**Kick-off: servo motor for an automation brand**

An automation brand wants an AC servo motor to sell under its own name with its 380 V drives. Its customers run indexing tables, feeders and belt axes with heavy loads, which a light rotor controls badly. We build it under contract, 10,000 a year.

**Performance**
- 2.9 kW: 18.6 N m continuous at 1500 rpm, 46.5 N m peak, 3000 rpm top speed.
- The drive gives up to 12 A continuous and 30 A peak per phase. It limits the current and takes no temperature signal.
- Continuous duty in 40 °C air, bolted to a machine, without forced air.
- Rotor inertia at least 40 kg cm².
- 1470 N radial at the shaft's end together with 490 N axial; 15,000 h bearing life at rated speed.
- Absolute position in 131,072 steps a turn. Turns are still counted with the power off, from a battery in the cable.

**Fit**
- Standard 180 mm square face: pilot 114.3 h7, four M12 socket-head screws on a 200 mm circle, put in from the motor's side.
- Shaft 35 h6, ending 79 mm in front of the face, with a 10 x 8 x 60 key and an M12 thread in its end.
- At most 195 mm behind the face, 155 mm above the axis and 15.5 kg.
- The customer's cables end in a four-way MIL-DTL-5015 size 22 plug, and in a seven-way round plug with a 5/8-24 thread.

**Environment and service**
- IP67 with both cables plugged in.
- The position sensor can be changed with the motor still on its machine.

**Our works**
We are a motor builder with our own presses, machining and winding. The press frees only one piece a stroke.

# The design

**What the shaft has to deliver**

The rating is consistent: 18.6 N m × 157 rad/s = 2.9 kW. Three load cases size the motor. Continuous torque sets the heat, peak torque sets the magnets and the stator's grip, and 1470 N at the shaft's end sets the front bearing. With no fan, the heat leaves through the body and the machine's face.

**A wide, short rotor**

Torque goes with bore squared times length, and inertia with the fourth power of the diameter. I take a 105 mm stator bore and a 56 mm stack. The mean shear in the air gap is then 18.6 / (2π × 0.0525² × 0.056) = 19 kPa continuous, and 48 kPa at peak. An 80 mm bore would need a stack of 56 × (105/80)² = 96 mm. That puts the motor near 215 mm behind the face and its inertia near 27 kg cm², so it fails both limits.

The rotor is a steel stack with two rows of ten bought NdFeB magnets, 4.5 mm thick at the crown. They are glued on flats and banded with 0.25 mm glass tape, which leaves 0.75 mm of air. At 3000 rpm a 20 g magnet pulls outward with 0.020 × 314² × 0.049 = 97 N, or 0.13 MPa on its glue. Inertia sums to about 46 kg cm²: iron 28, magnets 10, shaft and the rest 8.

**Ten poles, twelve wound teeth**

A distributed winding runs smoothly, but its end turns stand about 30 mm out of the stack at each end. Coils wound round single teeth fit under 18 mm cheeks. The 24 mm saved is the difference between 174.5 and 198.5 mm behind the face.

Twelve teeth and ten poles cog 60 times a turn, every 6°. The two magnet rows are therefore offset by 3°, half a period.

Each coil has 87 turns of 1.06 mm wire. A phase has two parallel branches of two coils, so 174 turns in series. With about 1.1 mWb per pole, the line voltage is √3 × 4.44 × 83.3 Hz × 174 × 0.93 × 1.1 mWb = 114 V per 1000 rpm. That gives about 1.9 N m per ampere. I rate the motor at 10.26 A, and at 25.81 A peak to allow for saturation. Copper loss is 3 × 10.26² × 0.32 Ω = 101 W cold, and about 140 W hot.

Both cores are 0.5 mm M400-50A sheets from progressive dies, locked together by half-sheared pegs. The rotor's sheet would fit in the stator's slug, but our press frees one piece a stroke, so each has its own strip.

Liners, wedges and separators are die-cut PET laminate of class F. Moulded PBT insulators carry the end turns. A four-layer FR4 ring joins all 24 coil ends, which avoids hand-made splices.

**Holding a steel stator in aluminium**

Between its end castings the body has one section, so the housing is a 6063-T6 extrusion, sawn and bored. A cast housing would need 1.5° of draft, which is 2.7 mm over its 103 mm.

Aluminium grows away from steel when hot, so the stack is 168.25 mm in a 168.00 mm bore. At 170 °C the bore opens by 0.59 mm and the stack drops in with 0.34 mm to spare. In service, with the housing at 110 °C and the stack at 120 °C, about 0.1 mm of grip remains. That is some 2.6 MPa, which holds about 970 N m at a friction of 0.15. A 4 mm pin only sets the stator's angle.

**The flange carries the shaft's load**

The front bearing sits in the flange, so its load reaches the machine without crossing the housing joint. The bearing's centre is 97.5 mm from the shaft's end and 103.5 mm from the rear one. The front reaction is 1470 × 201 / 103.5 = 2855 N, or about 2890 N with the rotor's weight. A 6209 rated 33.2 kN lasts (33.2/2.89)³ million turns, about 17,000 h at 1500 rpm. A 6208 at 30.7 kN would reach about 13,000 h and miss the target. With the wave washer's 120 N, the 490 N axial load is 0.21 of this bearing's radial load, under the 0.3 or so that would shorten its life.

The 6209 is fixed: a collar and a circlip hold it on the shaft, and a shoulder and a screwed keeper hold it in the flange. The rear 6206 carries about 1.4 kN and floats against a wave washer, so heat cannot load the pair against each other.

The shaft is C45, turned, hardened under the seal and ground. At the step behind the 35 mm end, bending is 1470 × 75 / 4209 mm³ = 26 MPa before the notch effect. A notch factor of at most 2.5 makes that 65 MPa, against some 200 MPa of endurance for C45. The key is sawn C45. Two stamped aluminium plates close the rotor's ends and are there for balancing.

Flange and rear cover are A380 die castings, turned where they centre the rotor. The flange is 18 mm thick and pocketed to 4 mm walls. Four M10 screws hold each casting, placed in a pinwheel that leaves the corners to the mounting screws. The front heads lie 2 mm below the mounting face.

**Reading position behind a hot cover**

An optical disc must be centred to hundredths and kept clean beside a greased bearing. I use a two-pole magnet on the shaft's end, facing an angle chip. Two low-power latches on the same board count turns from the battery. The model still shows the board without its chips. A brass holder keeps the magnet 8 mm off the steel shaft, and a phenolic seat keeps the board off the warm cover. The cap is moulded PA6-GF30.

**Water out, current in**

A 45 x 62 x 8 FKM seal runs on the shaft at 7 m/s at top speed. O-rings seal both spigots and the cap. Die-cut and moulded nitrile gaskets seal a die-cast pedestal under the power receptacle. Metal pads stop each of its gaskets at 0.8 of its 1 mm thickness.

Three 2.5 mm² leads run from the receptacle through a grommet to the joining ring, where a cable tie holds them flat. The earth lead has its own screw on a bare flat of the housing. Seven thin leads run from the encoder's receptacle to a keyed plug on the board.

**Assembly and service**

1. Wind and varnish the stator, then lower it into the hot housing from behind.
2. Fit pedestal and power receptacle, and solder the phase leads while both ends are open.
3. Build the rotor, press on the flange with its bearing and keeper, add circlip and seal, and guide it in from the front.
4. Fit rear cover, magnet holder, seat, board and cap.

For a sensor change, four M3 screws free the cap and three free the board. Its uneven screw angles allow one position only, within 0.1/17 rad = 0.34°. A new board needs its electrical zero stored.

**Check against the brief**

- **18.6 N m continuous, 40 °C air:** the current suffices; heat is to be tested. I estimate 132 to 148 °C at the winding's hottest point against 155 °C for class F. The insulators' PBT and the ring's FR4 are usually rated near 130 °C, so both need hotter-rated materials and an ageing test there. The housing can reach 110 °C and burn a hand, so the flange carries a hot-surface sign in a sunk field on its top, and the manual asks for a guard within reach of people and for cooling before a sensor change.
- **46.5 N m peak:** to be tested, since it depends on saturation.
- **3000 rpm:** to be tested. The motor generates about 342 V there, which leaves little of 380 V to drive torque. What is left must be worked out from the inductance; if it falls short, the coils need fewer turns.
- **Drive current:** rated at 10.26 and 25.81 A, within 12 and 30 A; to be confirmed with the torque test.
- **No temperature signal:** met. The drive therefore does not notice a blocked heat path, which can burn out the winding. For this the encoder board is to watch its own temperature and stop sending the angle above a limit (not in the model yet), so that the drive trips as it does on a cut encoder cable. The heat test has to find a limit that protects the winding; until then the winding counts as unprotected.
- **Inertia:** met, about 46 kg cm² against 40.
- **Shaft loads and bearing life:** met for fatigue, about 17,000 h against 15,000 h; the sealed bearings' grease life at running heat is to be tested.
- **131,072 steps and turn count:** resolution by the chip; accuracy and counting on the battery to be tested. The board may reach 85 to 98 °C, so it needs 125 °C components. Its plug and header are a latched type rated to 105 °C, since the common JST GH ends at 85 °C. That leaves 7 °C at the hottest, which the heat test has to confirm.
- **Mounting face, shaft and plugs:** nominal sizes met (pilot 114.3, circle 200, shaft 35 x 79, key 10 x 8 x 60, M12, shell 22, 5/8-24); h7 and h6 are still to be specified. With the M12 screws centred in their 13 mm holes, their heads clear the barrel by 1.5 mm and the blend at its root by 0.5 mm. The holes' play can use up that 0.5 mm, and standard washers do not fit, so the blend must be cut back there and the screws' torque worked out for bare casting.
- **Size:** met, 174.5 of 195 mm behind the face and 138 of 155 mm above the axis.
- **Mass:** met by estimate, 13.9 of 15.5 kg.
- **IP67:** to be tested. Nitrile stands only about 100 °C for long, so the gaskets and O-rings on the hot housing must be FKM.
- **Sensor change on the machine:** met for access; storing the new zero with the machine coupled is to be tested. The power receptacle is harder to change, since its leads are soldered.
- **10,000 a year:** the dies and moulds suit it; not costed.

One more weak spot is the housing. The shrink fit strains it by 0.25/168, about 100 MPa on average, and at the edges of the holes under the pedestal it can reach three times that, above the alloy's yield. It needs a thermal cycling test. Before release the local strain must be worked out too, and the fit eased if it yields in every cycle.

design.py (build123d, millimetres) builds the pieces and their assembly, and ends with product, the parts list, where each made piece names the folder of its shop programs. Its other words: bodies: what moves as one, the first standing still; joins: how the copies of a body hold; joints: a tree, each at 0 in the pose drawn; cables: drawn only; order: each copy with the way it comes from, and how far; show: about six seconds of the product at work; stands: false if it is held, hung or bolted down; mounted: what a wall, door or bench holds; in_place: wound, tied or threaded where it sits; carries: the load of its use; yearly: how many are made in a year; spec: the ratings, loads, sizes and flows of such a product; drives: what moves each axis; tools: tool points with their payload. Part 1 of 2:

FILE: design.py
"""AC servo motor, 180 mm frame: 2.9 kW, 1500 rpm, 18.6 N m, ten poles, twelve teeth, magnetic absolute encoder, IP67."""
import math

from build123d import *


# Round pieces are built along their own z, with their y upward. Stations (..._AT) are measured back from the mounting face.
# ---- Body outline
FRAME = 180
AXIS_HEIGHT = FRAME / 2
BARREL_R = 89.5
RIB_IN, RIB_OUT = 35, 55  # a rib's two sides, off centre
RIB_EDGE_R, RIB_ROOT_R, CHANNEL_R = 1, 2, 6
TIE = (45, 81)  # an M10 end screw; the other three follow in a pinwheel
TIE_D, TIE_CORE, TIE_CLEAR, TIE_LENGTH, TIE_THREAD = 10, 8.5, 11, 30, 23
HOUSING_AT, COVER_AT = 21.5, 124.5
DRAFT, CORE_DRAFT, MOULD_DRAFT = 1.5, 2.5, 1  # die castings outside and inside; mouldings
LEAD_IN = 0.5
SPIGOT_LENGTH, SPIGOT_WALL, SPIGOT_PLAY = 6, 3.5, 0.07  # turned to H7/f7, since they centre the rotor
CORD, GROOVE_DEPTH, GROOVE_WIDTH, GROOVE_FROM = 1.5, 1.15, 2, 2  # O-rings on the spigots
CLEAR_M3, CLEAR_M4 = 3.4, 4.5

# ---- Front flange: pilot 114.3 and four holes on a 200 circle, the standard face of the 180 frame
FLANGE_T, CORNER_D, CORNER_BLEND = 18, 220, 18
PILOT_D, PILOT_HEIGHT = 114.3, 3.2
MOUNT_CIRCLE, MOUNT_D = 200, 13
JACK, JACK_D = (82.5, 64.5), 6  # M6 jacking hole; the second one, opposite
NOTCH_WIDTH, NOTCH_DEPTH = 21, 12
FIELD, FIELD_AT, FIELD_DEPTH = (24, 12), 9.5, 0.8  # sunk in the flange's top for the warning sign
SIGN = (10, 22, 0.15)  # the hot-surface label in that field: along the motor, across it, thickness
NECK_BLEND = 1  # where the body leaves the flange
WALL, WEB, FILLET, FLOOR_FILLET = 4, 3, 1.5, 0.8  # cast walls, ribs and inside corners
POCKET_DEPTH, MOUNT_BOSS_R, JACK_BOSS_R, TIE_SEAT_R = FLANGE_T - WALL, 11, 6.5, 8.5  # pockets in the mounting face
NOSE_R, RECESS_R, RECESS_AT = 36, 52.5, 2.5  # seal hub and recess inside the pilot
FRONT_HUB_R, GUTTER_R = 48, 57
SEAL_D, SEAL_WIDTH, SEAL_DEPTH, SEAL_STOP_D = 62, 8, 8.3, 60  # lip seal 45 x 62 x 8 to DIN 3760 AS, in an H8 bore; the opened circlip passes its stop
FRONT_BEARING, FRONT_SEAT_FIT = (45, 85, 19), 0.02  # 6209 in an M6 seat, since aluminium grows more when hot
FRONT_BEARING_AT, FRONT_RELIEF_D, FRONT_RELIEF = 9, 77, 2
KEEPER_AT = FRONT_BEARING_AT + FRONT_BEARING[2]
KEEPER_NIP = 0.25  # the bearing stands so far out of its hub, and the narrowest one (-0.12) is still clamped
FRONT_HUB_END = KEEPER_AT - KEEPER_NIP
KEEPER_D, KEEPER_T, KEEPER_CIRCLE, KEEPER_BOSS_R = 105, 4, 94, 4.8
KEEPER_THREAD, KEEPER_DRILL, KEEPER_CORE = 9.5, 12, (4, 8)  # blind holes from inside; the bosses' cores from the front

# ---- Housing
HOUSING_LENGTH = COVER_AT - HOUSING_AT
FRONT_BORE, STATOR_BORE, REAR_BORE, REAR_BORE_AT = 166, 168, 169, 96
BORE_LEAD = (0.7, 1.8)  # radial and axial: the mouth is wider than the thickest O-ring
COVER_PIN, COVER_PIN_SPOT, COVER_PIN_OUT = (3, 10), (-51.5, 73), 4  # ISO 2338: cover and encoder fit one way only
LEAD_HOLE, LEAD_HOLE_AT, LEAD_SIDE = 16, 100, 2  # for the phase leads
EARTH_AT, EARTH_SIDE, EARTH_FLAT, EARTH_FLAT_SIZE = 78, -5, 89, (9, 10)  # bare flat for the earth terminal: between its centres, and wide
LABEL, LABEL_AT, LABEL_DROP, LABEL_CLIP = (36, 19, 0.15), 70, 2, 2.5  # length, height, thickness; degrees under the axis; one corner is clipped

# ---- Rear cover, from its joint face
COVER_T, COVER_EDGE_R = 9.5, 0.6
STEP_R, STEP_TOP_R, STEP_Z, STEP_BLEND = 52.5, 50, 12, 2.5
PAD_R, PAD_Z = 41, 12.5
REAR_BEARING = (30, 62, 16)  # 6206
REAR_BEARING_AT, REAR_HUB_R, REAR_PLAY = 114, 37, 0.02
WAVE, WAVE_PRESS = (52.3, 61.6, 0.7, 2.8), 0.15  # wave washer: bore, outside, sheet, working height; how far it is drawn into each face
CAP_BORE, CAP_PLAY, CAP_SPIGOT = 59, 0.4, 7
SEAT_BORE, SEAT_PLAY, SEAT_Z, SHAFT_HOLE = 48, 0.3, 14.5, 18
CAP_BOSS_R, COVER_RIB_Z, CAP_THREAD = 4, -2, 7
LUG_POCKET_D = 12  # in the four lugs that have no screw

# ---- Encoder cap, from its foot
CAP_AT = COVER_AT + PAD_Z
FOOT_R, FOOT_HEIGHT, FOOT_EDGE_R = 40.2, 10.5, 0.6
CUP_ROOT_R, CUP_END_R, CAP_HEIGHT, CUP_EDGE_R = 32.3, 30.3, 37.5, 2
CAP_WALL = 2.5
CAP_CIRCLE = 72.5
DIMPLE_D, DIMPLE_DEPTH, GATE_D = 3.4, 0.3, 1.7
NECK, NECK_TOP, NECK_R = 24, 47, 2
NECK_Z = CAP_HEIGHT - NECK / 2
NECK_WALL, NECK_PILOT, NECK_PILOT_DEPTH, NECK_BOSS_R = 2.1, 2.4, 9, 2.8

# ---- Pedestal, from the barrel's crown
PEDESTAL_AT, PEDESTAL_FOOT, PEDESTAL_TOP, PEDESTAL_HEIGHT, PEDESTAL_R, PEDESTAL_EDGE_R = 91, 45, 42, 25.5, 4.5, 0.5
PEDESTAL_ROOM, PEDESTAL_FLOOR, PEDESTAL_WINDOW, PEDESTAL_BOSS_R = 37, 2.5, 20, 4
PEDESTAL_SCREWS, PEDESTAL_THREAD = (12, 28), 8  # pitch along and across; depth of the receptacle's threads
PEDESTAL_CORES, PEDESTAL_CORE_D, PEDESTAL_CORE_TOP = 33.6, 5.6, 12.5  # the corner bosses are cored from below
GASKET_T, GASKET_GAP = 1, 0.8  # free and squeezed
SADDLE_RIM, SADDLE_PAD_D, TOP_PAD_D, GASKET_BULGE = 1.2, 6, 5, 0.3  # rim and pads bear metal on metal, and set the gaskets' squeeze
GASKET_INSET, POWER_GASKET_HOLE = 0.2, TOP_PAD_D + 2 * GASKET_BULGE
PEDESTAL_SEAT_D, PEDESTAL_SEAT_Z = 6.5, 1.8  # bare spot faces for the toothed washers
GROMMET_PLAY, GROMMET_LENGTH, EARTH_WINDOW = 0.2, 5.2, (20, 9.4)  # of the pedestal's gasket

# ---- Receptacles: MIL-DTL-5015 shell 22 (1 3/8-18 UNEF) for power; for the encoder a shorter one with the holes and thread of shell 10SL (5/8-24 UNEF)
POWER = dict(flange=41, thick=3.2, corner=4.5, holes=31.75, thread=34.9, pitch=1.41, height=22.2, nose=2, bore=29.5, tail=31.8, tail_length=6,
             insert=27, face=5, pin=3.6, tip=20, cup=11.8, wire=2.6)
SIGNAL = dict(flange=24, thick=1.8, corner=2.5, holes=18.26, thread=15.9, pitch=1.06, height=8.5, nose=1.2, bore=12.5, tail=13, tail_length=6,
              insert=11, face=0, pin=1, tip=6.5, cup=9, wire=0.9)
POWER_PINS = [(-5.5, 5.5), (5.5, 5.5), (5.5, -5.5), (-5.5, -5.5)]  # layout 22-22, clockwise from the key, which lies toward the flange: A: U, B: V, C: W, D: earth
EARTH_LINK, SLEEVE = (5.5, 0.5), (0.4, 8)  # width and thickness of the link from pin D to the shell; wall and length of a cup's sleeve
SIGNAL_PIN_R = 3.3  # six pins round a seventh

# ---- Stator
TEETH, SHEET, SHEETS = 12, 0.5, 112
STACK, STACK_AT = SHEETS * SHEET, 38
SHRINK_FIT = 0.25  # the housing goes on at 170 C, and still grips by 0.1 with itself at 110 C and the stack at 120 C
LOCK_D, LOCK_HEIGHT, LOCK_FIT = 2.5, 0.25, 0.02  # half-sheared pegs that lock each sheet into the next
STATOR_LOCK_R, STATOR_LOCK_TURN = 80, 7
STATOR_R, TOOTH_WIDTH, TIP_Y, YOKE_Y, SLOT_MOUTH, SLOT_R = 52.5, 14, 55.25, 74, 3, 0.8
PEG_Y, PEG_HOLE, PEG_D, PEG_LENGTH = 78.5, 3, 2.9, 3
PIN, PIN_AT, PIN_FLOOR, PIN_FIT, PIN_PLAY = (4, 6), 85, 82, 0.02, 0.2  # ISO 2338: the stack's keyway slides over it; it carries no torque
FILM, LINER_GAP, LINER_OVER = 0.25, 3.5, 3.8  # the liners stand out of the stack, for 4 of creepage to the iron
WEDGE_WIDTH, WEDGE_T, WEDGE_R = 13, 0.5, 1.5  # closes the slot, and laps each lip of the liner by more than 4
COIL_FROM, COIL_TO, NEEDLE_GAP, WIRE, TURNS = 56, 73.2, 2.6, 1.06, 87
COIL_ENDS = (60, 66)  # radii of a coil's start and finish
BOBBIN_WALL, BOBBIN_HEIGHT, BOBBIN_SHOULDER, BOBBIN_PLAY = 2, 18, 1.5, 0.2
CHEEK_FROM = LINER_OVER + BOBBIN_PLAY
BOBBIN_SADDLE = CHEEK_FROM + BOBBIN_SHOULDER
BOBBIN_OUTER, BOBBIN_FOOT, BOBBIN_RIB = 35, (4, 81), 1.4  # the outer cheek's width; the foot's width and reach; the saddle's rib
SEPARATOR_FROM, SEPARATOR_TO, SEPARATOR_OVER = TIP_Y + FILM + WEDGE_T, 75.8, 13
RING_D, RING_BORE, BOARD_T = 164, 108, 1.6
RING_AT = STACK_AT + STACK + BOBBIN_HEIGHT
RING_LEAD_R, RING_LEAD_TURNS, RING_LEAD_HOLE, RING_COIL_HOLE = 69.5, (45, 38, 52), 2.2, 1.4  # U, V, W
RING_NOTCH, RING_NOTCH_R = (-1, 87), 11  # lets the leads pass
LEAD_PITCH, LEAD_R, LEAD_BEND = 3.5, 79.5, 8  # the phase leads lie side by side
STRAP, STRAP_HEAD, STRAP_R, STRAP_HOLE = (2.5, 1), (4.7, 5, 3.6), 73.2, 3  # a cable tie holds them flat on the ring, between two teeth

# ---- Rotor
POLES, ROWS, SKEW = 10, 2, 3  # degrees between the two rows of magnets
CORE_FLAT, CORE_R, CORE_BORE, CORE_FIT = 47, 49.8, 50, 0.04
CORE_HOLE, CORE_HOLE_R = 10.5, 36
CORE_LOCK_R, CORE_LOCK_HOLE = 30, 3
TAB_WIDTH, TAB_DEPTH, TAB_PLAY, CORE_KEYWAY_DEPTH = 6, 2.5, 0.1, 3
MAGNET_WIDTH, MAGNET_T, MAGNET_R, MAGNET_PLAY, BAND_T = 27, 4.5, 33, 0.1, 0.25
ROW = STACK / ROWS
BALANCE_D, BALANCE_T, BALANCE_FIT = 100, 3, 0.08  # tighter than the core, since aluminium grows more when hot
BALANCE_BORE = CORE_BORE + CORE_FIT - BALANCE_FIT

# ---- Shaft, from the mounting face; key to DIN 6885 B
SHAFT_D, SHAFT_OUT, SHOULDER_AT, SHOULDER_R, SHAFT_CHAMFER = 35, 79, -4, 1, 1
BEARING_FIT, COLLAR_D, WAIST_D, STUB_D = 0.007, 54, 38, 16  # the middle of k5 on both journals
TRACK_D = 44.8  # under the seal's lips: the bearing passes without touching it
COLLAR_END, CORE_END, SHAFT_END = STACK_AT - BALANCE_T, STACK_AT + STACK + BALANCE_T + 1, COVER_AT + SEAT_Z
RELIEF_WIDTH, RELIEF_DEPTH = 2, 0.3  # grinding reliefs
CLIP_GROOVE, CLIP_SLOT, CLIP_T, CLIP_LUG, CLIP_BACK, CLIP_GAP, CLIP_EAR, CLIP_HOLE = 42.5, 1.85, 1.75, 6.7, 4.7, 5.6, 5, 2.5  # DIN 471
END_TAP, END_THREAD, END_DRILL = 12, 25, 31  # M12 in the shaft's end
KEY_WIDTH, KEY_HEIGHT, KEY_LENGTH, KEY_AT, KEY_SEAT, KEY_FIT, KEY_EDGE_R = 10, 8, 60, -78, 5, 0.02, 0.4
KEY_HOLE_FROM = 15

# ---- Encoder
HOLDER_D, HOLDER_HEIGHT, HOLDER_FLATS, HOLDER_FLAT_HEIGHT = 14, 10.5, 12, 5
HOLDER_PILOT, HOLDER_PILOT_LENGTH, HOLDER_PLAY, HOLDER_STUD, HOLDER_STUD_LENGTH = 8, 3, 0.03, 6, 12
HOLDER_RELIEF, HOLDER_THREAD, HOLDER_DRILL = (4.6, 2), 14, 18
SENSE_MAGNET, GLUE_PLAY = (8, 2.5), 0.05
SEAT_AT, SEAT_HEIGHT, SEAT_RIM, SEAT_WALL, SEAT_HOLE, SEAT_POST_R = COVER_AT + SEAT_Z, 13, 1.2, 2.5, 20, 3.6
BOARD_D, BOARD_CIRCLE, BOARD_HOLE, BOARD_PLAY = 43, 34, 3.2, 0.2
BOARD_TURNS = (30, 150, 260)  # uneven, so that seat and board fit one way only
BOARD_AT = SEAT_AT + SEAT_HEIGHT
HEADER, HEADER_Y, HEADER_PITCH = (12, 4.05, 4.25), 13.5, 1.25  # latched, side entry, for 105 C
PLUG, PLUG_DEPTH, FOLD_R = (10, 5.7, 2.6), 3.2, 3.4  # and the bends of its leads
LUG_D, LUG_HOLE, LUG_T, LUG_REACH, LUG_BARREL, LUG_BARREL_LENGTH = 8, 4.3, 0.8, 12, 4.2, 5  # DIN 46234 4-2.5

# Screw heads: diameter, height, socket across flats
CAP_HEADS = {3: (5.5, 3, 2.5), 4: (7, 4, 3), 10: (16, 10, 8)}
PAN_HEIGHT, PAN_M3, TAPPING = 2.4, (3, 10, 5.6, (1.15, 0.36)), (2.9, 9.5, 5.5, (0.3, 2.3))  # thread, length, head, and the point's radius and length
SUNK_M4 = (4, 12, 8.96, 2.5)  # ISO 10642: thread, length, head, socket
TOOTHED_WASHER = (3.2, 6, 0.4, 8)  # DIN 6797 A for M3, pressed flat: bore, outside, thickness, teeth
LOCK_WASHER = (4.6, 7.6, 0.9, 0.3)  # DIN 127 B for M4, pressed flat: bore, outside, thickness, split

ON_Z = (Align.CENTER, Align.CENTER, Align.MIN)
ON_Y = (Align.CENTER, Align.MIN)
HALF_PITCH = 180 / TEETH


def tan(degrees):
    return math.tan(math.radians(degrees))


def turned(point, degrees):
    c, s = math.cos(math.radians(degrees)), math.sin(math.radians(degrees))
    return (point[0] * c - point[1] * s, point[0] * s + point[1] * c)


def around(point, count, start=0):
    return [turned(point, start + k * 360 / count) for k in range(count)]


def grid(along, across):
    return [(i * along / 2, j * across / 2) for i, j in ((-1, -1), (-1, 1), (1, 1), (1, -1))]


TIES = around(TIE, 4)
IDLE_HOLES = around((-TIE[0], TIE[1]), 4)  # in the housing's other four ribs
MOUNTS = around((MOUNT_CIRCLE / 2, 0), 4, 45)
JACKS = around(JACK, 2)
KEEPER_SCREWS = around((KEEPER_CIRCLE / 2, 0), 4, 45)
CAP_SCREWS = around((CAP_CIRCLE / 2, 0), 4, 45)
BOARD_SCREWS = [turned((BOARD_CIRCLE / 2, 0), turn) for turn in BOARD_TURNS]
STATOR_LOCKS = around((0, STATOR_LOCK_R), TEETH // 2, STATOR_LOCK_TURN)
CORE_LOCKS = around((0, CORE_LOCK_R), POLES // 2, 180 / POLES)
CORE_LOCK_HOLES = [(-x, y) for x, y in CORE_LOCKS]
STRAP_SPAN = 3 * POWER["wire"] + 0.2 + STRAP[1]
STRAP_HOLES = [turned((0, STRAP_R + side * STRAP_SPAN / 2), HALF_PITCH) for side in (-1, 1)]
RING_LEADS = [turned((0, RING_LEAD_R), turn) for turn in RING_LEAD_TURNS]
SIGNAL_PINS = sorted([(0, 0), *around((SIGNAL_PIN_R, 0), 6, 15)], key=lambda p: p[1])


# ---------------------------------------------------------------- sketches that several pieces share
def section(*points):
    """A half section (r, z) to revolve; a third number rounds that corner."""
    with BuildSketch(Plane.XZ) as half:
        Polygon(*[p[:2] for p in points], align=None)
        for r, z, radius in [p for p in points if len(p) == 3]:
            fillet(half.vertices().sort_by_distance((r, z, 0))[0], radius)
    return half.sketch


def body_outline(z=0):
    """The barrel with its eight ribs; the channels between them clear the mounting bolts."""
    with BuildSketch(Plane.XY.offset(z)) as outline:
        Circle(BARREL_R)
        with GridLocations(RIB_IN + RIB_OUT, 0, 2, 1):
            Rectangle(RIB_OUT - RIB_IN, FRAME)
        with GridLocations(0, RIB_IN + RIB_OUT, 1, 2):
            Rectangle(FRAME, RIB_OUT - RIB_IN)
        corners = [(v, math.hypot(v.X, v.Y), min(abs(v.X), abs(v.Y))) for v in outline.vertices()]
        edges = [v.center() for v, r, side in corners if r > BARREL_R + 1]
        roots = [v.center() for v, r, side in corners if r < BARREL_R + 1 and abs(side - RIB_IN) < 0.1]
        channels = [v.center() for v, r, side in corners if r < BARREL_R + 1 and abs(side - RIB_OUT) < 0.1]
        for places, radius in ((edges, RIB_EDGE_R), (roots, RIB_ROOT_R), (channels, CHANNEL_R)):
            fillet([outline.vertices().sort_by_distance(p)[0] for p in places], radius)
    return outline.sketch


def flange_outline(z):
    with BuildSketch(Plane.XY.offset(z)) as outline:
        Rectangle(FRAME, FRAME)
        Circle(CORNER_D / 2, mode=Mode.INTERSECT)
        fillet(outline.vertices(), CORNER_BLEND)
    return outline.sketch


def bossed_room(plane, side, holes, boss_r, root_r):
    """The room inside a square tower that has a screw boss in each corner."""
    reach = holes / 2 - boss_r
    with BuildSketch(plane) as room:
        Rectangle(side, side)
        with GridLocations(2 * reach + side, 2 * reach + side, 2, 2):
            RectangleRounded(side, side, boss_r, mode=Mode.SUBTRACT)
        fillet([v for v in room.vertices() if max(abs(v.X), abs(v.Y)) > side / 2 - 0.01], root_r)
    return room.sketch


def spigot(d, z, way, length=SPIGOT_LENGTH, play=SPIGOT_PLAY):
    """The outside (r, z) of a spigot for a bore d, from its root, with its O-ring groove."""
    r, floor = (d - play) / 2, d / 2 - GROOVE_DEPTH
    steps = [(r, 0), (r, GROOVE_FROM), (floor, GROOVE_FROM), (floor, GROOVE_FROM + GROOVE_WIDTH), (r, GROOVE_FROM + GROOVE_WIDTH),
             (r, length - LEAD_IN), (r - LEAD_IN, length)]
    return [(radius, z + way * step) for radius, step in steps]


def blind_hole(d, depth, z=0, way=-1):
    """The half section of a drilled hole from the face z, with its point."""
    return [(r, z + way * deep) for r, deep in ((0, 0), (d / 2, 0), (d / 2, depth), (0, depth + d / 2 / tan(59)))]


def blind_thread(d, pitch, thread, drill, z=0, way=-1):
    """The half section of a tapped hole from the face z: the thread, the tap drill beyond it, and its point."""
    core = round(d - pitch, 1) / 2
    return [(r, z + way * deep) for r, deep in ((0, 0), (d / 2, 0), (d / 2, thread), (core, thread), (core, drill), (0, drill + core / tan(59)))]


def from_above(height):
    """A level plane over the axis, whose sketch has the piece's x and z and extrudes downward."""
    return Plane.XZ.offset(-height)


# ---------------------------------------------------------------- the outside
FLANGE_SPIGOT_R = FRONT_BORE / 2 - SPIGOT_WALL
FLANGE_END = HOUSING_AT + SPIGOT_LENGTH
FRONT_SEAT_R = (FRONT_BEARING[1] - FRONT_SEAT_FIT) / 2
FLANGE_BORE = [(SEAL_D / 2 + LEAD_IN, -PILOT_HEIGHT), (SEAL_D / 2, 2 * LEAD_IN - PILOT_HEIGHT), (SEAL_D / 2, SEAL_DEPTH - PILOT_HEIGHT),
               (SEAL_STOP_D / 2, SEAL_DEPTH - PILOT_HEIGHT), (SEAL_STOP_D / 2, FRONT_BEARING_AT - FRONT_RELIEF),
               (FRONT_RELIEF_D / 2, FRONT_BEARING_AT - FRONT_RELIEF), (FRONT_RELIEF_D / 2, FRONT_BEARING_AT), (FRONT_SEAT_R, FRONT_BEARING_AT),
               (FRONT_SEAT_R, FRONT_HUB_END - LEAD_IN), (FRONT_SEAT_R + LEAD_IN, FRONT_HUB_END)]


def flange_pockets():
    """Pockets in the mounting face leave a rim, eight ribs and the bosses, and keep the casting's walls even"""
    with BuildPart() as pockets:
        with BuildSketch():
            add(flange_outline(0))
            offset(amount=-WALL)
            Circle(GUTTER_R + WALL, mode=Mode.SUBTRACT)
            with PolarLocations(0, 4):  # the notches' cheeks
                with Locations((TIE[0], TIE[1] + WEB / 2)):
                    RectangleRounded(NOTCH_WIDTH + 1 + 2 * WEB, NOTCH_WIDTH, FILLET, align=ON_Y, mode=Mode.SUBTRACT)
            with Locations(*MOUNTS):
                Circle(MOUNT_BOSS_R, mode=Mode.SUBTRACT)
            with Locations(*JACKS):
                Circle(JACK_BOSS_R, mode=Mode.SUBTRACT)
            with PolarLocations(0, 4, angular_range=180):
                Rectangle(CORNER_D, WEB, mode=Mode.SUBTRACT)
            offset(amount=-FILLET)  # in and out again rounds every corner
            offset(amount=FILLET)
        extrude(amount=POCKET_DEPTH, taper=CORE_DRAFT)
        fillet(pockets.edges().group_by(Axis.Z)[-1], FLOOR_FILLET)
    return pockets.part


def flange_neck():
    """The body's first length, blended into the flange's back."""
    with BuildPart() as neck:
        with Locations((0, 0, FLANGE_T - 1)):
            Box(CORNER_D, CORNER_D, 1, align=ON_Z)
        extrude(body_outline(FLANGE_T), amount=HOUSING_AT - FLANGE_T, taper=DRAFT)
        fillet(neck.faces().filter_by(Axis.Z).sort_by(Axis.Z)[1].inner_wires()[0].edges(), NECK_BLEND)
        extrude(flange_outline(FLANGE_T), amount=HOUSING_AT - FLANGE_T, taper=MOULD_DRAFT, mode=Mode.INTERSECT)
    return neck.part


def flange_body():
    """The flange with all that the die forms, before its bores and holes."""
    lean = tan(CORE_DRAFT)
    with BuildPart() as flange:
        extrude(flange_outline(FLANGE_T), amount=FLANGE_T, dir=(0, 0, -1), taper=MOULD_DRAFT)
        add(flange_neck())
        add(flange_pockets(), mode=Mode.SUBTRACT)
        with BuildSketch():  # notches for the heads of the end screws
            with PolarLocations(0, 4):
                with Locations(TIE):
                    Rectangle(NOTCH_WIDTH + 2 * NOTCH_DEPTH * lean, NOTCH_WIDTH, align=ON_Y)
        extrude(amount=NOTCH_DEPTH, taper=CORE_DRAFT, mode=Mode.SUBTRACT)
        with Locations(*[(*p, NOTCH_DEPTH) for p in TIES]):  # their seats
            Cone(TIE_SEAT_R, TIE_SEAT_R + WEB * lean, WEB, align=ON_Z)
        revolve(section((0, -PILOT_HEIGHT), (PILOT_D / 2 - LEAD_IN, -PILOT_HEIGHT), (PILOT_D / 2, LEAD_IN - PILOT_HEIGHT), (PILOT_D / 2, 0), (0, 0)), Axis.Z)
        deep = RECESS_AT + PILOT_HEIGHT
        revolve(section((NOSE_R, -PILOT_HEIGHT), (NOSE_R + deep * lean, RECESS_AT, FILLET), (RECESS_R + FILLET - deep * lean, RECESS_AT, FILLET),
                        (RECESS_R + FILLET, -PILOT_HEIGHT)), Axis.Z, mode=Mode.SUBTRACT)
        revolve(section((0, HOUSING_AT), *spigot(FRONT_BORE, HOUSING_AT, 1), (FLANGE_SPIGOT_R, FLANGE_END), (FLANGE_SPIGOT_R, FRONT_HUB_END), (0, FRONT_HUB_END)), Axis.Z)
        gutter = RECESS_AT + WALL  # the room for the end turns, and a gutter round the bearing's hub
        revolve(section((FRONT_HUB_R - (FRONT_HUB_END - gutter) * lean, FRONT_HUB_END), (FRONT_HUB_R, gutter, FILLET), (GUTTER_R, gutter, FILLET),
                        (GUTTER_R + (FLANGE_T - gutter) * lean, FLANGE_T, FILLET),
                        (FLANGE_SPIGOT_R - (FLANGE_END - FLANGE_T) * lean, FLANGE_T, FILLET), (FLANGE_SPIGOT_R, FLANGE_END),
                        (FLANGE_SPIGOT_R + LEAD_IN, FRONT_HUB_END)), Axis.Z, mode=Mode.SUBTRACT)
        with BuildSketch(Plane.XY.offset(gutter - 1)):  # ribs across the gutter
            with PolarLocations((FRONT_HUB_R + GUTTER_R) / 2, 8):
                Rectangle(GUTTER_R - FRONT_HUB_R + WALL, WEB + 0.5)
        extrude(amount=FLANGE_T - FILLET - gutter, taper=CORE_DRAFT)
        with Locations(*[(*p, gutter - 1) for p in KEEPER_SCREWS]):
            Cone(KEEPER_BOSS_R, KEEPER_BOSS_R - (FRONT_HUB_END - gutter) * tan(DRAFT), FRONT_HUB_END - gutter + 1, align=ON_Z)
        with Locations(*[(*p, RECESS_AT) for p in KEEPER_SCREWS]):
            Cone(KEEPER_CORE[0] / 2, KEEPER_CORE[0] / 2 - KEEPER_CORE[1] * lean, KEEPER_CORE[1], align=ON_Z, mode=Mode.SUBTRACT)
        with BuildSketch(from_above(AXIS_HEIGHT)):
            with Locations((0, FIELD_AT)):
                RectangleRounded(*FIELD, 1)
        extrude(amount=FIELD_DEPTH, taper=4 * CORE_DRAFT, mode=Mode.SUBTRACT)
    return flange.part


def make_front_flange():
    with BuildPart() as flange:
        add(flange_body())
        revolve(section((0, -PILOT_HEIGHT), *FLANGE_BORE, (0, FRONT_HUB_END)), Axis.Z, mode=Mode.SUBTRACT)
        with Locations(*[(*p, FLANGE_T) for p in MOUNTS]):
            CounterSinkHole(MOUNT_D / 2, MOUNT_D / 2 + LEAD_IN, FLANGE_T, 90)
        with Locations(*TIES):
            Hole(TIE_CLEAR / 2)
        with Locations(*JACKS):
            Hole(JACK_D / 2)
        for x, y in KEEPER_SCREWS:
            revolve(Pos(x, y) * section(*blind_thread(4, 0.7, KEEPER_THREAD, KEEPER_DRILL, FRONT_HUB_END)), Axis((x, y, 0), (0, 0, 1)), mode=Mode.SUBTRACT)
    return flange.part


HOUSING_BORE = [(FRONT_BORE / 2 + BORE_LEAD[0], 0), (FRONT_BORE / 2, BORE_LEAD[1]), (FRONT_BORE / 2, STACK_AT - HOUSING_AT), (STATOR_BORE / 2, STACK_AT - HOUSING_AT),
                (STATOR_BORE / 2, REAR_BORE_AT - HOUSING_AT), (REAR_BORE / 2, REAR_BORE_AT - HOUSING_AT + BORE_LEAD[1]),
                (REAR_BORE / 2, HOUSING_LENGTH - BORE_LEAD[1]), (REAR_BORE / 2 + BORE_LEAD[0], HOUSING_LENGTH)]
COVER_PIN_SEAT, COVER_PIN_ROOM = COVER_PIN[1] - COVER_PIN_OUT + 1, COVER_PIN_OUT + 1
PEDESTAL_TAPS = [(across, PEDESTAL_AT - HOUSING_AT + along) for along, across in grid(*PEDESTAL_SCREWS)]


def make_housing():
    with BuildPart() as housing:
        extrude(body_outline(), amount=HOUSING_LENGTH)
        with Locations(*TIES, *IDLE_HOLES):
            Hole(TIE_CORE / 2)
        revolve(section((0, 0), *HOUSING_BORE, (0, HOUSING_LENGTH)), Axis.Z, mode=Mode.SUBTRACT)
        with Locations(*[(*p, z) for p in TIES for z in (0, HOUSING_LENGTH - TIE_THREAD)]):
            Cylinder(TIE_D / 2, TIE_THREAD, align=ON_Z, mode=Mode.SUBTRACT)
        revolve(Pos(*COVER_PIN_SPOT) * section(*blind_hole(COVER_PIN[0] - PIN_FIT, COVER_PIN_SEAT, HOUSING_LENGTH)), Axis((*COVER_PIN_SPOT, 0), (0, 0, 1)), mode=Mode.SUBTRACT)
        with BuildSketch(from_above(AXIS_HEIGHT)):  # under the pedestal: the leads' hole, five tapped holes and the stator's pin
            with Locations((LEAD_SIDE, LEAD_HOLE_AT - HOUSING_AT)):
                Circle(LEAD_HOLE / 2)
            with Locations(*PEDESTAL_TAPS):
                Circle(3 / 2)
            with Locations((EARTH_SIDE, EARTH_AT - HOUSING_AT)):
                Circle(4 / 2)
            with Locations((0, PIN_AT - HOUSING_AT)):
                Circle((PIN[0] - PIN_FIT) / 2)
        extrude(amount=AXIS_HEIGHT - PIN_FLOOR, mode=Mode.SUBTRACT)
        with BuildSketch(from_above(AXIS_HEIGHT)):
            with Locations((EARTH_SIDE, EARTH_AT + EARTH_FLAT_SIZE[0] / 2 - HOUSING_AT)):
                SlotCenterToCenter(*EARTH_FLAT_SIZE, rotation=90)
        extrude(amount=AXIS_HEIGHT - EARTH_FLAT, mode=Mode.SUBTRACT)
    return housing.part


COVER_SPIGOT_R = REAR_BORE / 2 - SPIGOT_WALL
HUB_Z = REAR_BEARING_AT - COVER_AT
POCKET_Z = HUB_Z + REAR_BEARING[2] + WAVE[3]
COVER_TOP = PAD_Z + CAP_SPIGOT
BEARING_POCKET_R = (REAR_BEARING[1] + REAR_PLAY) / 2
COVER_BORE = [(BEARING_POCKET_R + LEAD_IN, HUB_Z), (BEARING_POCKET_R, HUB_Z + LEAD_IN), (BEARING_POCKET_R, POCKET_Z), (SHAFT_HOLE / 2, POCKET_Z),
              (SHAFT_HOLE / 2, SEAT_Z), (SEAT_BORE / 2, SEAT_Z), (SEAT_BORE / 2, COVER_TOP - LEAD_IN), (SEAT_BORE / 2 + LEAD_IN, COVER_TOP)]


def cover_body():
    """The rear cover with all that the die forms, before its bores and holes."""
    lean, inside = tan(CORE_DRAFT), COVER_T - WALL
    with BuildPart() as cover:
        extrude(body_outline(), amount=COVER_T, taper=DRAFT)
        fillet(cover.faces().sort_by(Axis.Z)[-1].edges(), COVER_EDGE_R)
        revolve(section((0, inside), (STEP_R + WALL, inside), (STEP_R + WALL, COVER_T), (STEP_R, COVER_T, STEP_BLEND), (STEP_TOP_R, STEP_Z, STEP_BLEND),
                        (PAD_R + LEAD_IN, STEP_Z), (PAD_R, PAD_Z), *spigot(CAP_BORE, PAD_Z, 1, CAP_SPIGOT, CAP_PLAY), (0, COVER_TOP)), Axis.Z)
        revolve(section((0, 0), *spigot(REAR_BORE, 0, -1), (COVER_SPIGOT_R, -SPIGOT_LENGTH), (COVER_SPIGOT_R, HUB_Z), (0, HUB_Z)), Axis.Z)
        revolve(section((REAR_HUB_R - (inside - HUB_Z) * lean, HUB_Z), (REAR_HUB_R, STEP_Z - WALL, FILLET),  # the hollow round the hub
                        (STEP_TOP_R - FILLET, STEP_Z - WALL, FILLET), (STEP_R - FILLET, inside, FILLET),
                        (COVER_SPIGOT_R - (inside + SPIGOT_LENGTH) * lean, inside, FILLET), (COVER_SPIGOT_R, -SPIGOT_LENGTH),
                        (COVER_SPIGOT_R + LEAD_IN, HUB_Z)), Axis.Z, mode=Mode.SUBTRACT)
        with BuildSketch(Plane.XY.offset(COVER_T - 1)):  # ribs
            with PolarLocations((REAR_HUB_R + COVER_SPIGOT_R) / 2, 8):
                Rectangle(COVER_SPIGOT_R - REAR_HUB_R + WEB, WEB)
        extrude(amount=COVER_T - 1 - COVER_RIB_Z, dir=(0, 0, -1), taper=CORE_DRAFT)
        with Locations(*[(*p, COVER_RIB_Z - 1) for p in CAP_SCREWS]):
            Cone(CAP_BOSS_R - (COVER_T - COVER_RIB_Z) * lean, CAP_BOSS_R, COVER_T - COVER_RIB_Z, align=ON_Z)
        with Locations(*IDLE_HOLES):
            Cone(LUG_POCKET_D / 2, LUG_POCKET_D / 2 - inside * lean, inside, align=ON_Z, mode=Mode.SUBTRACT)
    return cover.part


def make_rear_cover():
    with BuildPart() as cover:
        add(cover_body())
        revolve(section((0, HUB_Z), *COVER_BORE, (0, COVER_TOP)), Axis.Z, mode=Mode.SUBTRACT)
        with Locations(*TIES):
            Hole(TIE_CLEAR / 2)
        revolve(Pos(*COVER_PIN_SPOT) * section(*blind_hole(COVER_PIN[0] + PIN_PLAY, COVER_PIN_ROOM, way=1)), Axis((*COVER_PIN_SPOT, 0), (0, 0, 1)), mode=Mode.SUBTRACT)
        with Locations(*BOARD_SCREWS):
            Hole(3 / 2)
        for x, y in CAP_SCREWS:
            revolve(Pos(x, y) * section(*blind_thread(3, 0.5, CAP_THREAD, CAP_THREAD + 2, PAD_Z)), Axis((x, y, 0), (0, 0, 1)), mode=Mode.SUBTRACT)
    return cover.part


CUP_LEAN = (CUP_ROOT_R - CUP_END_R) / (CAP_HEIGHT - FOOT_HEIGHT)
CAP_SKIRT = FOOT_HEIGHT - CAP_WALL
NECK_FOOT = CUP_END_R - 2 * CAP_WALL
NECK_HOLES = [(x, NECK_Z + z) for x, z in grid(SIGNAL["holes"], SIGNAL["holes"])]


def cap_outside():
    lean = tan(MOULD_DRAFT)
    return section((0, 0), (FOOT_R, 0), (FOOT_R - FOOT_HEIGHT * lean, FOOT_HEIGHT, FOOT_EDGE_R), (CUP_ROOT_R, FOOT_HEIGHT, FOOT_EDGE_R),
                   (CUP_END_R, CAP_HEIGHT, CUP_EDGE_R), (0, CAP_HEIGHT))


def cap_inside():
    bore, lean = CAP_BORE / 2, tan(MOULD_DRAFT / 2)
    return section((0, 0), (bore + LEAD_IN, 0), (bore, 2 * LEAD_IN), (bore - FOOT_HEIGHT * lean, FOOT_HEIGHT + 2 * LEAD_IN),
                   (CUP_END_R - CAP_WALL + CAP_WALL * CUP_LEAN, CAP_HEIGHT - CAP_WALL, 1), (0, CAP_HEIGHT - CAP_WALL))


def neck_room():
    """What the mould's slide forms inside the neck"""
    with BuildPart() as room:
        top = Plane(origin=(0, NECK_TOP, NECK_Z), x_dir=(1, 0, 0), z_dir=(0, -1, 0))
        extrude(bossed_room(top, NECK - 2 * NECK_WALL, SIGNAL["holes"], NECK_BOSS_R, 0.6), amount=NECK_TOP - NECK_FOOT, taper=MOULD_DRAFT)
        with BuildSketch(from_above(NECK_TOP)):
            with Locations(*NECK_HOLES):
                Circle(NECK_PILOT / 2)
        extrude(amount=NECK_PILOT_DEPTH, taper=MOULD_DRAFT / 2)
    return room.part


def make_encoder_cap():
    with BuildPart() as cap:
        revolve(cap_outside(), Axis.Z)
        half, narrow, front = NECK / 2, NECK * tan(MOULD_DRAFT / 2), CAP_HEIGHT - NECK
        for y, back in ((NECK_FOOT, (NECK_TOP - NECK_FOOT) * tan(MOULD_DRAFT)), (NECK_TOP, 0)):
            with BuildSketch(from_above(y)) as plan:  # the neck's rear face is flush with the cup's end
                Polygon((-half - narrow, front - back), (half + narrow, front - back), (half, CAP_HEIGHT), (-half, CAP_HEIGHT), align=None)
                fillet(plan.vertices(), NECK_R)
        loft(ruled=True)
        revolve(cap_inside(), Axis.Z, mode=Mode.SUBTRACT)
        add(neck_room(), mode=Mode.SUBTRACT)
        with BuildSketch() as hollow:  # the foot is cored out between its screws
            Circle(FOOT_R - CAP_WALL)
            Circle(CAP_BORE / 2 + CAP_WALL, mode=Mode.SUBTRACT)
            with PolarLocations(CAP_CIRCLE / 2, 4, 45):
                Rectangle(4 * CAP_WALL, CLEAR_M3 + 2 * CAP_WALL - 1, mode=Mode.SUBTRACT)
            fillet(hollow.vertices(), 1)
        extrude(amount=CAP_SKIRT, taper=MOULD_DRAFT, mode=Mode.SUBTRACT)
        with Locations(*CAP_SCREWS):
            Cone(CLEAR_M3 / 2 + FOOT_HEIGHT * tan(MOULD_DRAFT / 2), CLEAR_M3 / 2, FOOT_HEIGHT, align=ON_Z, mode=Mode.SUBTRACT)
        floor = CAP_HEIGHT - DIMPLE_DEPTH  # the dimple round the gate's mark
        revolve(section((GATE_D / 2, CAP_HEIGHT), (GATE_D / 2 + 0.1, floor), (DIMPLE_D / 2 - 0.1, floor), (DIMPLE_D / 2, CAP_HEIGHT)), Axis.Z, mode=Mode.SUBTRACT)
    return cap.part


SADDLE = Location((0, 0, -BARREL_R), (0, 90, 0))  # the barrel's axis, as the pedestal sees it
SADDLE_DROP = 3
POWER_HOLES = grid(POWER["holes"], POWER["holes"])


def saddle_sketch(play=0):
    """The gasket's room under the pedestal: inside the rim, and round the screws' pads"""
    side = PEDESTAL_FOOT - 2 * (SADDLE_RIM + play)
    with BuildSketch(Plane.XY.offset(-SADDLE_DROP - GASKET_T)) as room:
        RectangleRounded(side, side, PEDESTAL_R - play)
        with Locations(*grid(*PEDESTAL_SCREWS)):
            Circle(SADDLE_PAD_D / 2 + play, mode=Mode.SUBTRACT)
    return room.sketch


def pedestal_body():
    """The pedestal as the die forms it: its x lies along the motor and its z upward."""
    taper = math.degrees(math.atan((PEDESTAL_FOOT - PEDESTAL_TOP) / 2 / (PEDESTAL_HEIGHT + SADDLE_DROP)))
    with BuildPart() as recess:
        extrude(saddle_sketch(), amount=2 * SADDLE_DROP)
        with Locations(SADDLE):
            Cylinder(BARREL_R + GASKET_GAP, 2 * PEDESTAL_FOOT, mode=Mode.INTERSECT)
    with BuildPart() as pedestal:
        with BuildSketch(Plane.XY.offset(-SADDLE_DROP)):
            RectangleRounded(PEDESTAL_FOOT, PEDESTAL_FOOT, PEDESTAL_R + (PEDESTAL_FOOT - PEDESTAL_TOP) / 2)
        extrude(amount=PEDESTAL_HEIGHT + SADDLE_DROP, taper=taper)
        fillet(pedestal.faces().sort_by(Axis.Z)[-1].edges(), PEDESTAL_EDGE_R)
        room = bossed_room(Plane.XY.offset(PEDESTAL_HEIGHT), PEDESTAL_ROOM, POWER["holes"], PEDESTAL_BOSS_R, FILLET)
        extrude(room, amount=PEDESTAL_HEIGHT - PEDESTAL_FLOOR, dir=(0, 0, -1), taper=DRAFT, mode=Mode.SUBTRACT)
        with BuildSketch(Plane.XY.offset(PEDESTAL_FLOOR)):  # the window for the leads and the earth terminal
            RectangleRounded(PEDESTAL_ROOM - 2 * (PEDESTAL_HEIGHT - PEDESTAL_FLOOR) * tan(DRAFT), PEDESTAL_WINDOW, FILLET)
        extrude(amount=PEDESTAL_FLOOR + SADDLE_DROP, dir=(0, 0, -1), taper=DRAFT, mode=Mode.SUBTRACT)
        with BuildSketch(Plane.XY.offset(-SADDLE_DROP)):
            with GridLocations(PEDESTAL_CORES, PEDESTAL_CORES, 2, 2):
                Circle(PEDESTAL_CORE_D / 2)
        extrude(amount=PEDESTAL_CORE_TOP + SADDLE_DROP, taper=CORE_DRAFT, mode=Mode.SUBTRACT)
        with Locations(*[(*p, PEDESTAL_HEIGHT) for p in POWER_HOLES]):  # pads for the receptacle's flange
            Cone(TOP_PAD_D / 2, TOP_PAD_D / 2 - GASKET_GAP * tan(2 * CORE_DRAFT), GASKET_GAP, align=ON_Z)
        add(recess.part, mode=Mode.SUBTRACT)
        with Locations(SADDLE):
            Cylinder(BARREL_R, 2 * PEDESTAL_FOOT, mode=Mode.SUBTRACT)
    return pedestal.part


def make_pedestal():
    with BuildPart() as pedestal:
        add(pedestal_body())
        with Locations(*[(*p, PEDESTAL_FLOOR) for p in grid(*PEDESTAL_SCREWS)]):
            CounterBoreHole(CLEAR_M3 / 2, PEDESTAL_SEAT_D / 2, PEDESTAL_FLOOR - PEDESTAL_SEAT_Z, PEDESTAL_FLOOR + SADDLE_DROP)
        for x, y in POWER_HOLES:
            revolve(Pos(x, y) * section(*blind_thread(3, 0.5, PEDESTAL_THREAD, PEDESTAL_THREAD + 2, PEDESTAL_HEIGHT + GASKET_GAP)), Axis((x, y, 0), (0, 0, 1)), mode=Mode.SUBTRACT)
    return pedestal.part


SQUEEZE = (GASKET_T - GASKET_GAP) / 2  # how far a gasket is drawn into each of its faces


def make_pedestal_gasket():
    """Seals the saddle, covers the stator's pin, and lines the leads' hole as a grommet"""
    hole, grommet = (LEAD_HOLE_AT - PEDESTAL_AT, LEAD_SIDE), (LEAD_HOLE - GROMMET_PLAY) / 2
    with BuildPart() as gasket:
        extrude(saddle_sketch(GASKET_BULGE), amount=2 * SADDLE_DROP)
        with BuildSketch(Plane.XY.offset(-SADDLE_DROP - GASKET_T)):
            with Locations((EARTH_AT - PEDESTAL_AT - EARTH_WINDOW[1] / 2, EARTH_SIDE)):
                RectangleRounded(*EARTH_WINDOW, FILLET, align=(Align.MIN, Align.CENTER))
            with Locations(hole):
                Circle(grommet + GASKET_T / 2, mode=Mode.SUBTRACT)
        extrude(amount=2 * SADDLE_DROP, mode=Mode.SUBTRACT)
        with Locations(SADDLE):
            Cylinder(BARREL_R - SQUEEZE + GASKET_T, 2 * PEDESTAL_FOOT, mode=Mode.INTERSECT)
            Cylinder(BARREL_R - SQUEEZE, 2 * PEDESTAL_FOOT, mode=Mode.SUBTRACT)
        with Locations((*hole, -GROMMET_LENGTH)):
            Cylinder(grommet, GROMMET_LENGTH, align=ON_Z)
        with Locations(hole):
            Hole(grommet - GASKET_T)
    return gasket.part


def make_receptacle_shell(s):
    """A box-mount receptacle's shell, standing on its flange."""
    crest, pitch = s["thread"] / 2, s["pitch"]
    root, count = crest - 0.55 * pitch, int((s["height"] - s["nose"] - s["thick"]) / pitch)
    first = s["height"] - s["nose"] - count * pitch
    rings = [(r, first + (k + f) * pitch) for k in range(count) for r, f in ((root, 0), (crest, 0.38), (crest, 0.52), (root, 0.9))]
    with BuildPart() as shell:
        with BuildSketch():
            RectangleRounded(s["flange"], s["flange"], s["corner"])
            Circle(s["insert"] / 2, mode=Mode.SUBTRACT)
            with Locations(*grid(s["holes"], s["holes"])):
                Circle(BOARD_HOLE / 2, mode=Mode.SUBTRACT)
        extrude(amount=s["thick"])
        chamfer(shell.faces().sort_by(Axis.Z)[-1].outer_wire().edges(), 0.3)
        revolve(section((s["insert"] / 2, -s["tail_length"]), (s["tail"] / 2, -s["tail_length"]), (s["tail"] / 2, 0), (root, 0), *rings,
                        (root - 0.3, s["height"] - s["nose"]), (root - 0.3, s["height"], 0.4), (s["insert"] / 2, s["height"])), Axis.Z)
        with BuildSketch(Plane.XY.offset(s["face"])):  # the mouth, with its key
            Circle(s["bore"] / 2)
            with Locations((-s["bore"] / 2, 0)):
                Rectangle(s["bore"] - s["insert"] - 0.4, 1.5 * pitch, mode=Mode.SUBTRACT)
        extrude(amount=s["height"], mode=Mode.SUBTRACT)
    return shell.part


def make_receptacle_insert(s, pins):
    with BuildPart() as insert:
        with BuildSketch(Plane.XY.offset(-s["tail_length"])):
            Circle(s["insert"] / 2)
            with Locations(*pins):
                Circle(s["pin"] / 2, mode=Mode.SUBTRACT)
        extrude(amount=s["tail_length"] + s["face"])
    return insert.part


def make_receptacle_pin(s):
    r = s["pin"] / 2
    with BuildPart() as pin:  # a solder cup below, a round nose above
        revolve(section((0, 2 * r - s["cup"]), (0.7 * r, 2 * r - s["cup"]), (0.7 * r, -s["cup"]), (r, -s["cup"]), (r, s["tip"], 0.8 * r), (0, s["tip"])), Axis.Z)
    return pin.part


def make_earth_link():
    """The receptacle's own strap from its earth pin to its shell"""
    with BuildPart() as link:
        with BuildSketch():
            Circle(EARTH_LINK[0] / 2)
            Rectangle(POWER["tail"] / 2 - math.hypot(*POWER_PINS[3]) - 0.5, EARTH_LINK[0], align=(Align.MIN, Align.CENTER))
            Circle(POWER["pin"] / 2, mode=Mode.SUBTRACT)
        extrude(amount=-EARTH_LINK[1])
    return link.part


def make_cup_sleeve():
    """Shrunk over a solder cup and onto its lead"""
    (wall, length), cup, wire, end = SLEEVE, POWER["pin"] / 2, POWER["wire"] / 2, POWER["tail_length"] - POWER["cup"]
    inside = [(cup, 0), (cup, end), (wire, end - 1), (wire, -length)]
    with BuildPart() as sleeve:
        revolve(section(*inside, *[(r + wall, z) for r, z in inside[::-1]]), Axis.Z)
    return sleeve.part


def make_power_gasket():
    return make_receptacle_gasket(POWER, POWER_GASKET_HOLE)


def make_receptacle_gasket(s, hole=BOARD_HOLE):
    with BuildPart() as gasket:
        with BuildSketch():
            RectangleRounded(s["flange"] - 2 * GASKET_INSET, s["flange"] - 2 * GASKET_INSET, s["corner"])
            Circle(s["tail"] / 2 + GASKET_INSET, mode=Mode.SUBTRACT)
            with Locations(*grid(s["holes"], s["holes"])):
                Circle(hole / 2, mode=Mode.SUBTRACT)
        extrude(amount=GASKET_T)
    return gasket.part


def make_label():
    with BuildPart() as label:
        with BuildSketch(Plane.YZ) as outline:
            Rectangle(LABEL[1], LABEL[0])
            chamfer(outline.vertices().group_by(Axis.Y)[-1].sort_by(Axis.X)[-1], LABEL_CLIP)
            fillet(outline.vertices(), 0.5)
        extrude(amount=FRAME)
        Cylinder(BARREL_R + LABEL[2], 2 * LABEL[0], rotation=(0, 0, 180), mode=Mode.INTERSECT)
        Cylinder(BARREL_R, 2 * LABEL[0], rotation=(0, 0, 180), mode=Mode.SUBTRACT)
    return label.part


def make_warning_sign():
    with BuildPart() as sign:
        with BuildSketch():
            RectangleRounded(SIGN[0], SIGN[1], 1)
        extrude(amount=SIGN[2])
    return sign.part


# ---------------------------------------------------------------- shaft and rotor
JOURNAL_R, CORE_SEAT_R, REAR_JOURNAL_R = (FRONT_BEARING[0] + BEARING_FIT) / 2, (CORE_BORE + CORE_FIT) / 2, (REAR_BEARING[0] + BEARING_FIT) / 2
REAR_JOURNAL_END = REAR_BEARING_AT + REAR_BEARING[2]

SHAFT_PROFILE = [(SHAFT_D / 2 - SHAFT_CHAMFER, -SHAFT_OUT), (SHAFT_D / 2, SHAFT_CHAMFER - SHAFT_OUT), (SHAFT_D / 2, SHOULDER_AT, SHOULDER_R),
                 (TRACK_D / 2 - LEAD_IN, SHOULDER_AT), (TRACK_D / 2, SHOULDER_AT + 2 * LEAD_IN), (TRACK_D / 2, FRONT_BEARING_AT),
                 (JOURNAL_R, FRONT_BEARING_AT + 2 * LEAD_IN), (JOURNAL_R, KEEPER_AT),
                 (COLLAR_D / 2 - LEAD_IN, KEEPER_AT), (COLLAR_D / 2, KEEPER_AT + LEAD_IN), (COLLAR_D / 2, COLLAR_END), (CORE_SEAT_R, COLLAR_END),
                 (CORE_SEAT_R, CORE_END - 2 * LEAD_IN), (CORE_SEAT_R - LEAD_IN, CORE_END), (WAIST_D / 2, CORE_END, SHOULDER_R),
                 (WAIST_D / 2, REAR_BEARING_AT - LEAD_IN), (WAIST_D / 2 - LEAD_IN, REAR_BEARING_AT), (REAR_JOURNAL_R, REAR_BEARING_AT),
                 (REAR_JOURNAL_R, REAR_JOURNAL_END - 2 * LEAD_IN), (REAR_JOURNAL_R - LEAD_IN, REAR_JOURNAL_END), (STUB_D / 2, REAR_JOURNAL_END, SHOULDER_R),
                 (STUB_D / 2, SHAFT_END - LEAD_IN), (STUB_D / 2 - LEAD_IN, SHAFT_END)]
SHAFT_GROOVES = [(CLIP_GROOVE / 2, FRONT_BEARING_AT - CLIP_SLOT, CLIP_SLOT), (JOURNAL_R - RELIEF_DEPTH, KEEPER_AT - RELIEF_WIDTH, RELIEF_WIDTH),
                 (REAR_JOURNAL_R - RELIEF_DEPTH, REAR_BEARING_AT, RELIEF_WIDTH)]  # floor, from, width
KEYWAYS = [(KEY_WIDTH - KEY_FIT, SHAFT_D / 2 - KEY_SEAT, KEY_AT + KEY_LENGTH, -SHAFT_OUT - KEY_WIDTH),
           (TAB_WIDTH, CORE_BORE / 2 - CORE_KEYWAY_DEPTH, STACK_AT + RELIEF_DEPTH, CORE_END + TAB_WIDTH)]  # width, floor, closed end, open end


def make_shaft():
    with BuildPart() as shaft:
        revolve(section((0, -SHAFT_OUT), *SHAFT_PROFILE, (0, SHAFT_END)), Axis.Z)
        for floor, z, width in SHAFT_GROOVES:
            revolve(section((floor, z), (COLLAR_D, z), (COLLAR_D, z + width), (floor, z + width)), Axis.Z, mode=Mode.SUBTRACT)
        for width, floor, closed, opened in KEYWAYS:
            with BuildSketch(from_above(floor)):
                with Locations((0, (closed + opened) / 2)):
                    SlotCenterToCenter(abs(closed - opened), width, rotation=90)
            extrude(amount=-KEY_HEIGHT, mode=Mode.SUBTRACT)
        revolve(section(*blind_thread(END_TAP, 1.75, END_THREAD, END_DRILL, -SHAFT_OUT, 1)), Axis.Z, mode=Mode.SUBTRACT)
        with Locations((0, 0, -SHAFT_OUT)):  # centre for turning and grinding
            Cone(END_TAP / 2 + 1, END_TAP / 2, 1 / tan(30), align=ON_Z, mode=Mode.SUBTRACT)
        revolve(section(*blind_thread(HOLDER_STUD, 1, HOLDER_THREAD, HOLDER_DRILL, SHAFT_END)), Axis.Z, mode=Mode.SUBTRACT)
        with Locations((0, 0, SHAFT_END)):
            CounterSinkHole(HOLDER_PILOT / 2, HOLDER_PILOT / 2 + LEAD_IN, HOLDER_PILOT_LENGTH + LEAD_IN, 60)
    return shaft.part


def make_key():
    with BuildPart() as key:
        Box(KEY_LENGTH, KEY_WIDTH, KEY_HEIGHT, align=(Align.MIN, Align.CENTER, Align.MIN))
        fillet(key.edges().filter_by(Axis.X), KEY_EDGE_R)
        with Locations((KEY_HOLE_FROM, 0)):  # M3, to lift it out
            Hole(3 / 2)
    return key.part


def interlocked(outline, places):
    """A lamination with its half-sheared pegs: a pit below, a peg above."""
    with BuildPart() as sheet:
        extrude(outline, amount=SHEET)
        with Locations(*places):
            Cylinder((LOCK_D - LOCK_FIT) / 2, LOCK_HEIGHT, align=ON_Z, mode=Mode.SUBTRACT)
            with Locations((0, 0, SHEET)):
                Cylinder(LOCK_D / 2, LOCK_HEIGHT, align=ON_Z)
    return sheet.part


def make_rotor_lamination():
    """Its tab stands half the skew off a pole, so that the second pack, laid the other way up, is offset by the whole.

    Where the two packs meet, the last pegs of each stand in the small holes of the other.
    """
    with BuildSketch() as outline:
        Circle(CORE_R)
        with PolarLocations(CORE_FLAT, POLES, 90 + SKEW / 2):
            Rectangle(MAGNET_T, MAGNET_WIDTH + MAGNET_PLAY, align=(Align.MIN, Align.CENTER), mode=Mode.SUBTRACT)
        with PolarLocations(CORE_HOLE_R, POLES, 90 + SKEW / 2):
            Circle(CORE_HOLE / 2, mode=Mode.SUBTRACT)
        with Locations(*CORE_LOCK_HOLES):
            Circle(CORE_LOCK_HOLE / 2, mode=Mode.SUBTRACT)
        Circle(CORE_BORE / 2, mode=Mode.SUBTRACT)
        with Locations((0, CORE_BORE / 2 - TAB_DEPTH)):
            RectangleRounded(TAB_WIDTH - TAB_PLAY, 2 * TAB_DEPTH, SHEET, align=ON_Y)
    return interlocked(outline.sketch, CORE_LOCKS)


MAGNET_CENTRE = CORE_FLAT + MAGNET_T - MAGNET_R


def make_magnet():
    with BuildPart() as magnet:
        with BuildSketch():
            Rectangle(MAGNET_WIDTH, 2 * MAGNET_T, align=ON_Y)
            with Locations((0, MAGNET_T - MAGNET_R)):
                Circle(MAGNET_R, mode=Mode.INTERSECT)
        extrude(amount=ROW)
    return magnet.part


def make_rotor_band():
    """Glass tape, drawn tight over the crowns of one row of magnets."""
    with BuildPart() as band:
        for radius, mode in ((MAGNET_R + BAND_T, Mode.ADD), (MAGNET_R, Mode.SUBTRACT)):
            with BuildSketch():
                RegularPolygon(MAGNET_CENTRE, POLES, rotation=90)
                offset(amount=radius)
            extrude(amount=ROW, mode=mode)
    return band.part


def make_balance_plate():
    with BuildPart() as plate:
        Cylinder(BALANCE_D / 2, BALANCE_T, align=ON_Z)
        Hole(BALANCE_BORE / 2)
        chamfer(plate.edges().filter_by(GeomType.CIRCLE).group_by(SortBy.RADIUS)[0].sort_by(Axis.Z)[0], LEAD_IN)
    return plate.part


def make_keeper():
    with BuildPart() as keeper:
        Cylinder(KEEPER_D / 2, KEEPER_T, align=ON_Z)
        Hole(FRONT_RELIEF_D / 2)
        with Locations(*[(*p, KEEPER_T) for p in KEEPER_SCREWS]):  # the screws' cones centre it
            CounterSinkHole(CLEAR_M4 / 2, SUNK_M4[2] / 2, KEEPER_T, 90)
    return keeper.part


# ---------------------------------------------------------------- stator
def slot_corners():
    """One side of a slot that lies along y: the tooth's tip, the tooth's root, and the middle of the yoke."""
    tip = (TIP_Y * tan(HALF_PITCH) - TOOTH_WIDTH / 2 / math.cos(math.radians(HALF_PITCH)), TIP_Y)
    return [tip, turned((-TOOTH_WIDTH / 2, YOKE_Y), -HALF_PITCH), (0, YOKE_Y / math.cos(math.radians(HALF_PITCH)))]


def slot_outline(inset=0):
    corners = slot_corners()
    with BuildSketch() as slot:
        Polygon(*corners, *[(-x, y) for x, y in corners[-2::-1]], align=None)
        fillet(slot.vertices(), SLOT_R)
        if inset:
            offset(amount=-inset)
    return slot.sketch


def make_stator_lamination():
    with BuildSketch() as outline:
        Circle((STATOR_BORE + SHRINK_FIT) / 2)
        Circle(STATOR_R, mode=Mode.SUBTRACT)
        with PolarLocations(0, TEETH, HALF_PITCH):
            add(slot_outline(), mode=Mode.SUBTRACT)
            Rectangle(SLOT_MOUTH, TIP_Y + 1, align=ON_Y, mode=Mode.SUBTRACT)
        with PolarLocations(PEG_Y, TEETH):
            Circle(PEG_HOLE / 2, mode=Mode.SUBTRACT)
        with Locations((0, PIN_FLOOR)):
            Rectangle(PIN[0] + PIN_PLAY, PIN[1], align=ON_Y, mode=Mode.SUBTRACT)
    return interlocked(outline.sketch, STATOR_LOCKS)


def make_slot_liner():
    with BuildPart() as liner:
        with BuildSketch():
            add(slot_outline())
            add(slot_outline(FILM), mode=Mode.SUBTRACT)
            Rectangle(LINER_GAP, TIP_Y + 1, align=ON_Y, mode=Mode.SUBTRACT)
        extrude(amount=STACK + 2 * LINER_OVER)
    return liner.part


def make_slot_wedge():
    """A flat strip that is pushed in after winding, between the liner's lips and the turns."""
    with BuildPart() as wedge:
        with BuildSketch():
            RectangleRounded(WEDGE_WIDTH, STACK + 2 * LINER_OVER, WEDGE_R)
        extrude(amount=WEDGE_T)
    return wedge.part


def make_phase_separator():
    """A folded strip that fills the winding needle's gap and stands on the wedge."""
    with BuildPart() as separator:
        with BuildSketch():
            for width, mode in ((NEEDLE_GAP, Mode.ADD), (NEEDLE_GAP - 2 * FILM, Mode.SUBTRACT)):
                with Locations((0, SEPARATOR_FROM + NEEDLE_GAP / 2)):
                    Circle(width / 2, mode=mode)
                    Rectangle(width, SEPARATOR_TO - SEPARATOR_FROM - NEEDLE_GAP / 2, align=ON_Y, mode=mode)
        extrude(amount=STACK + 2 * SEPARATOR_OVER)
    return separator.part


CORE_WIDTH = TOOTH_WIDTH + 2 * FILM
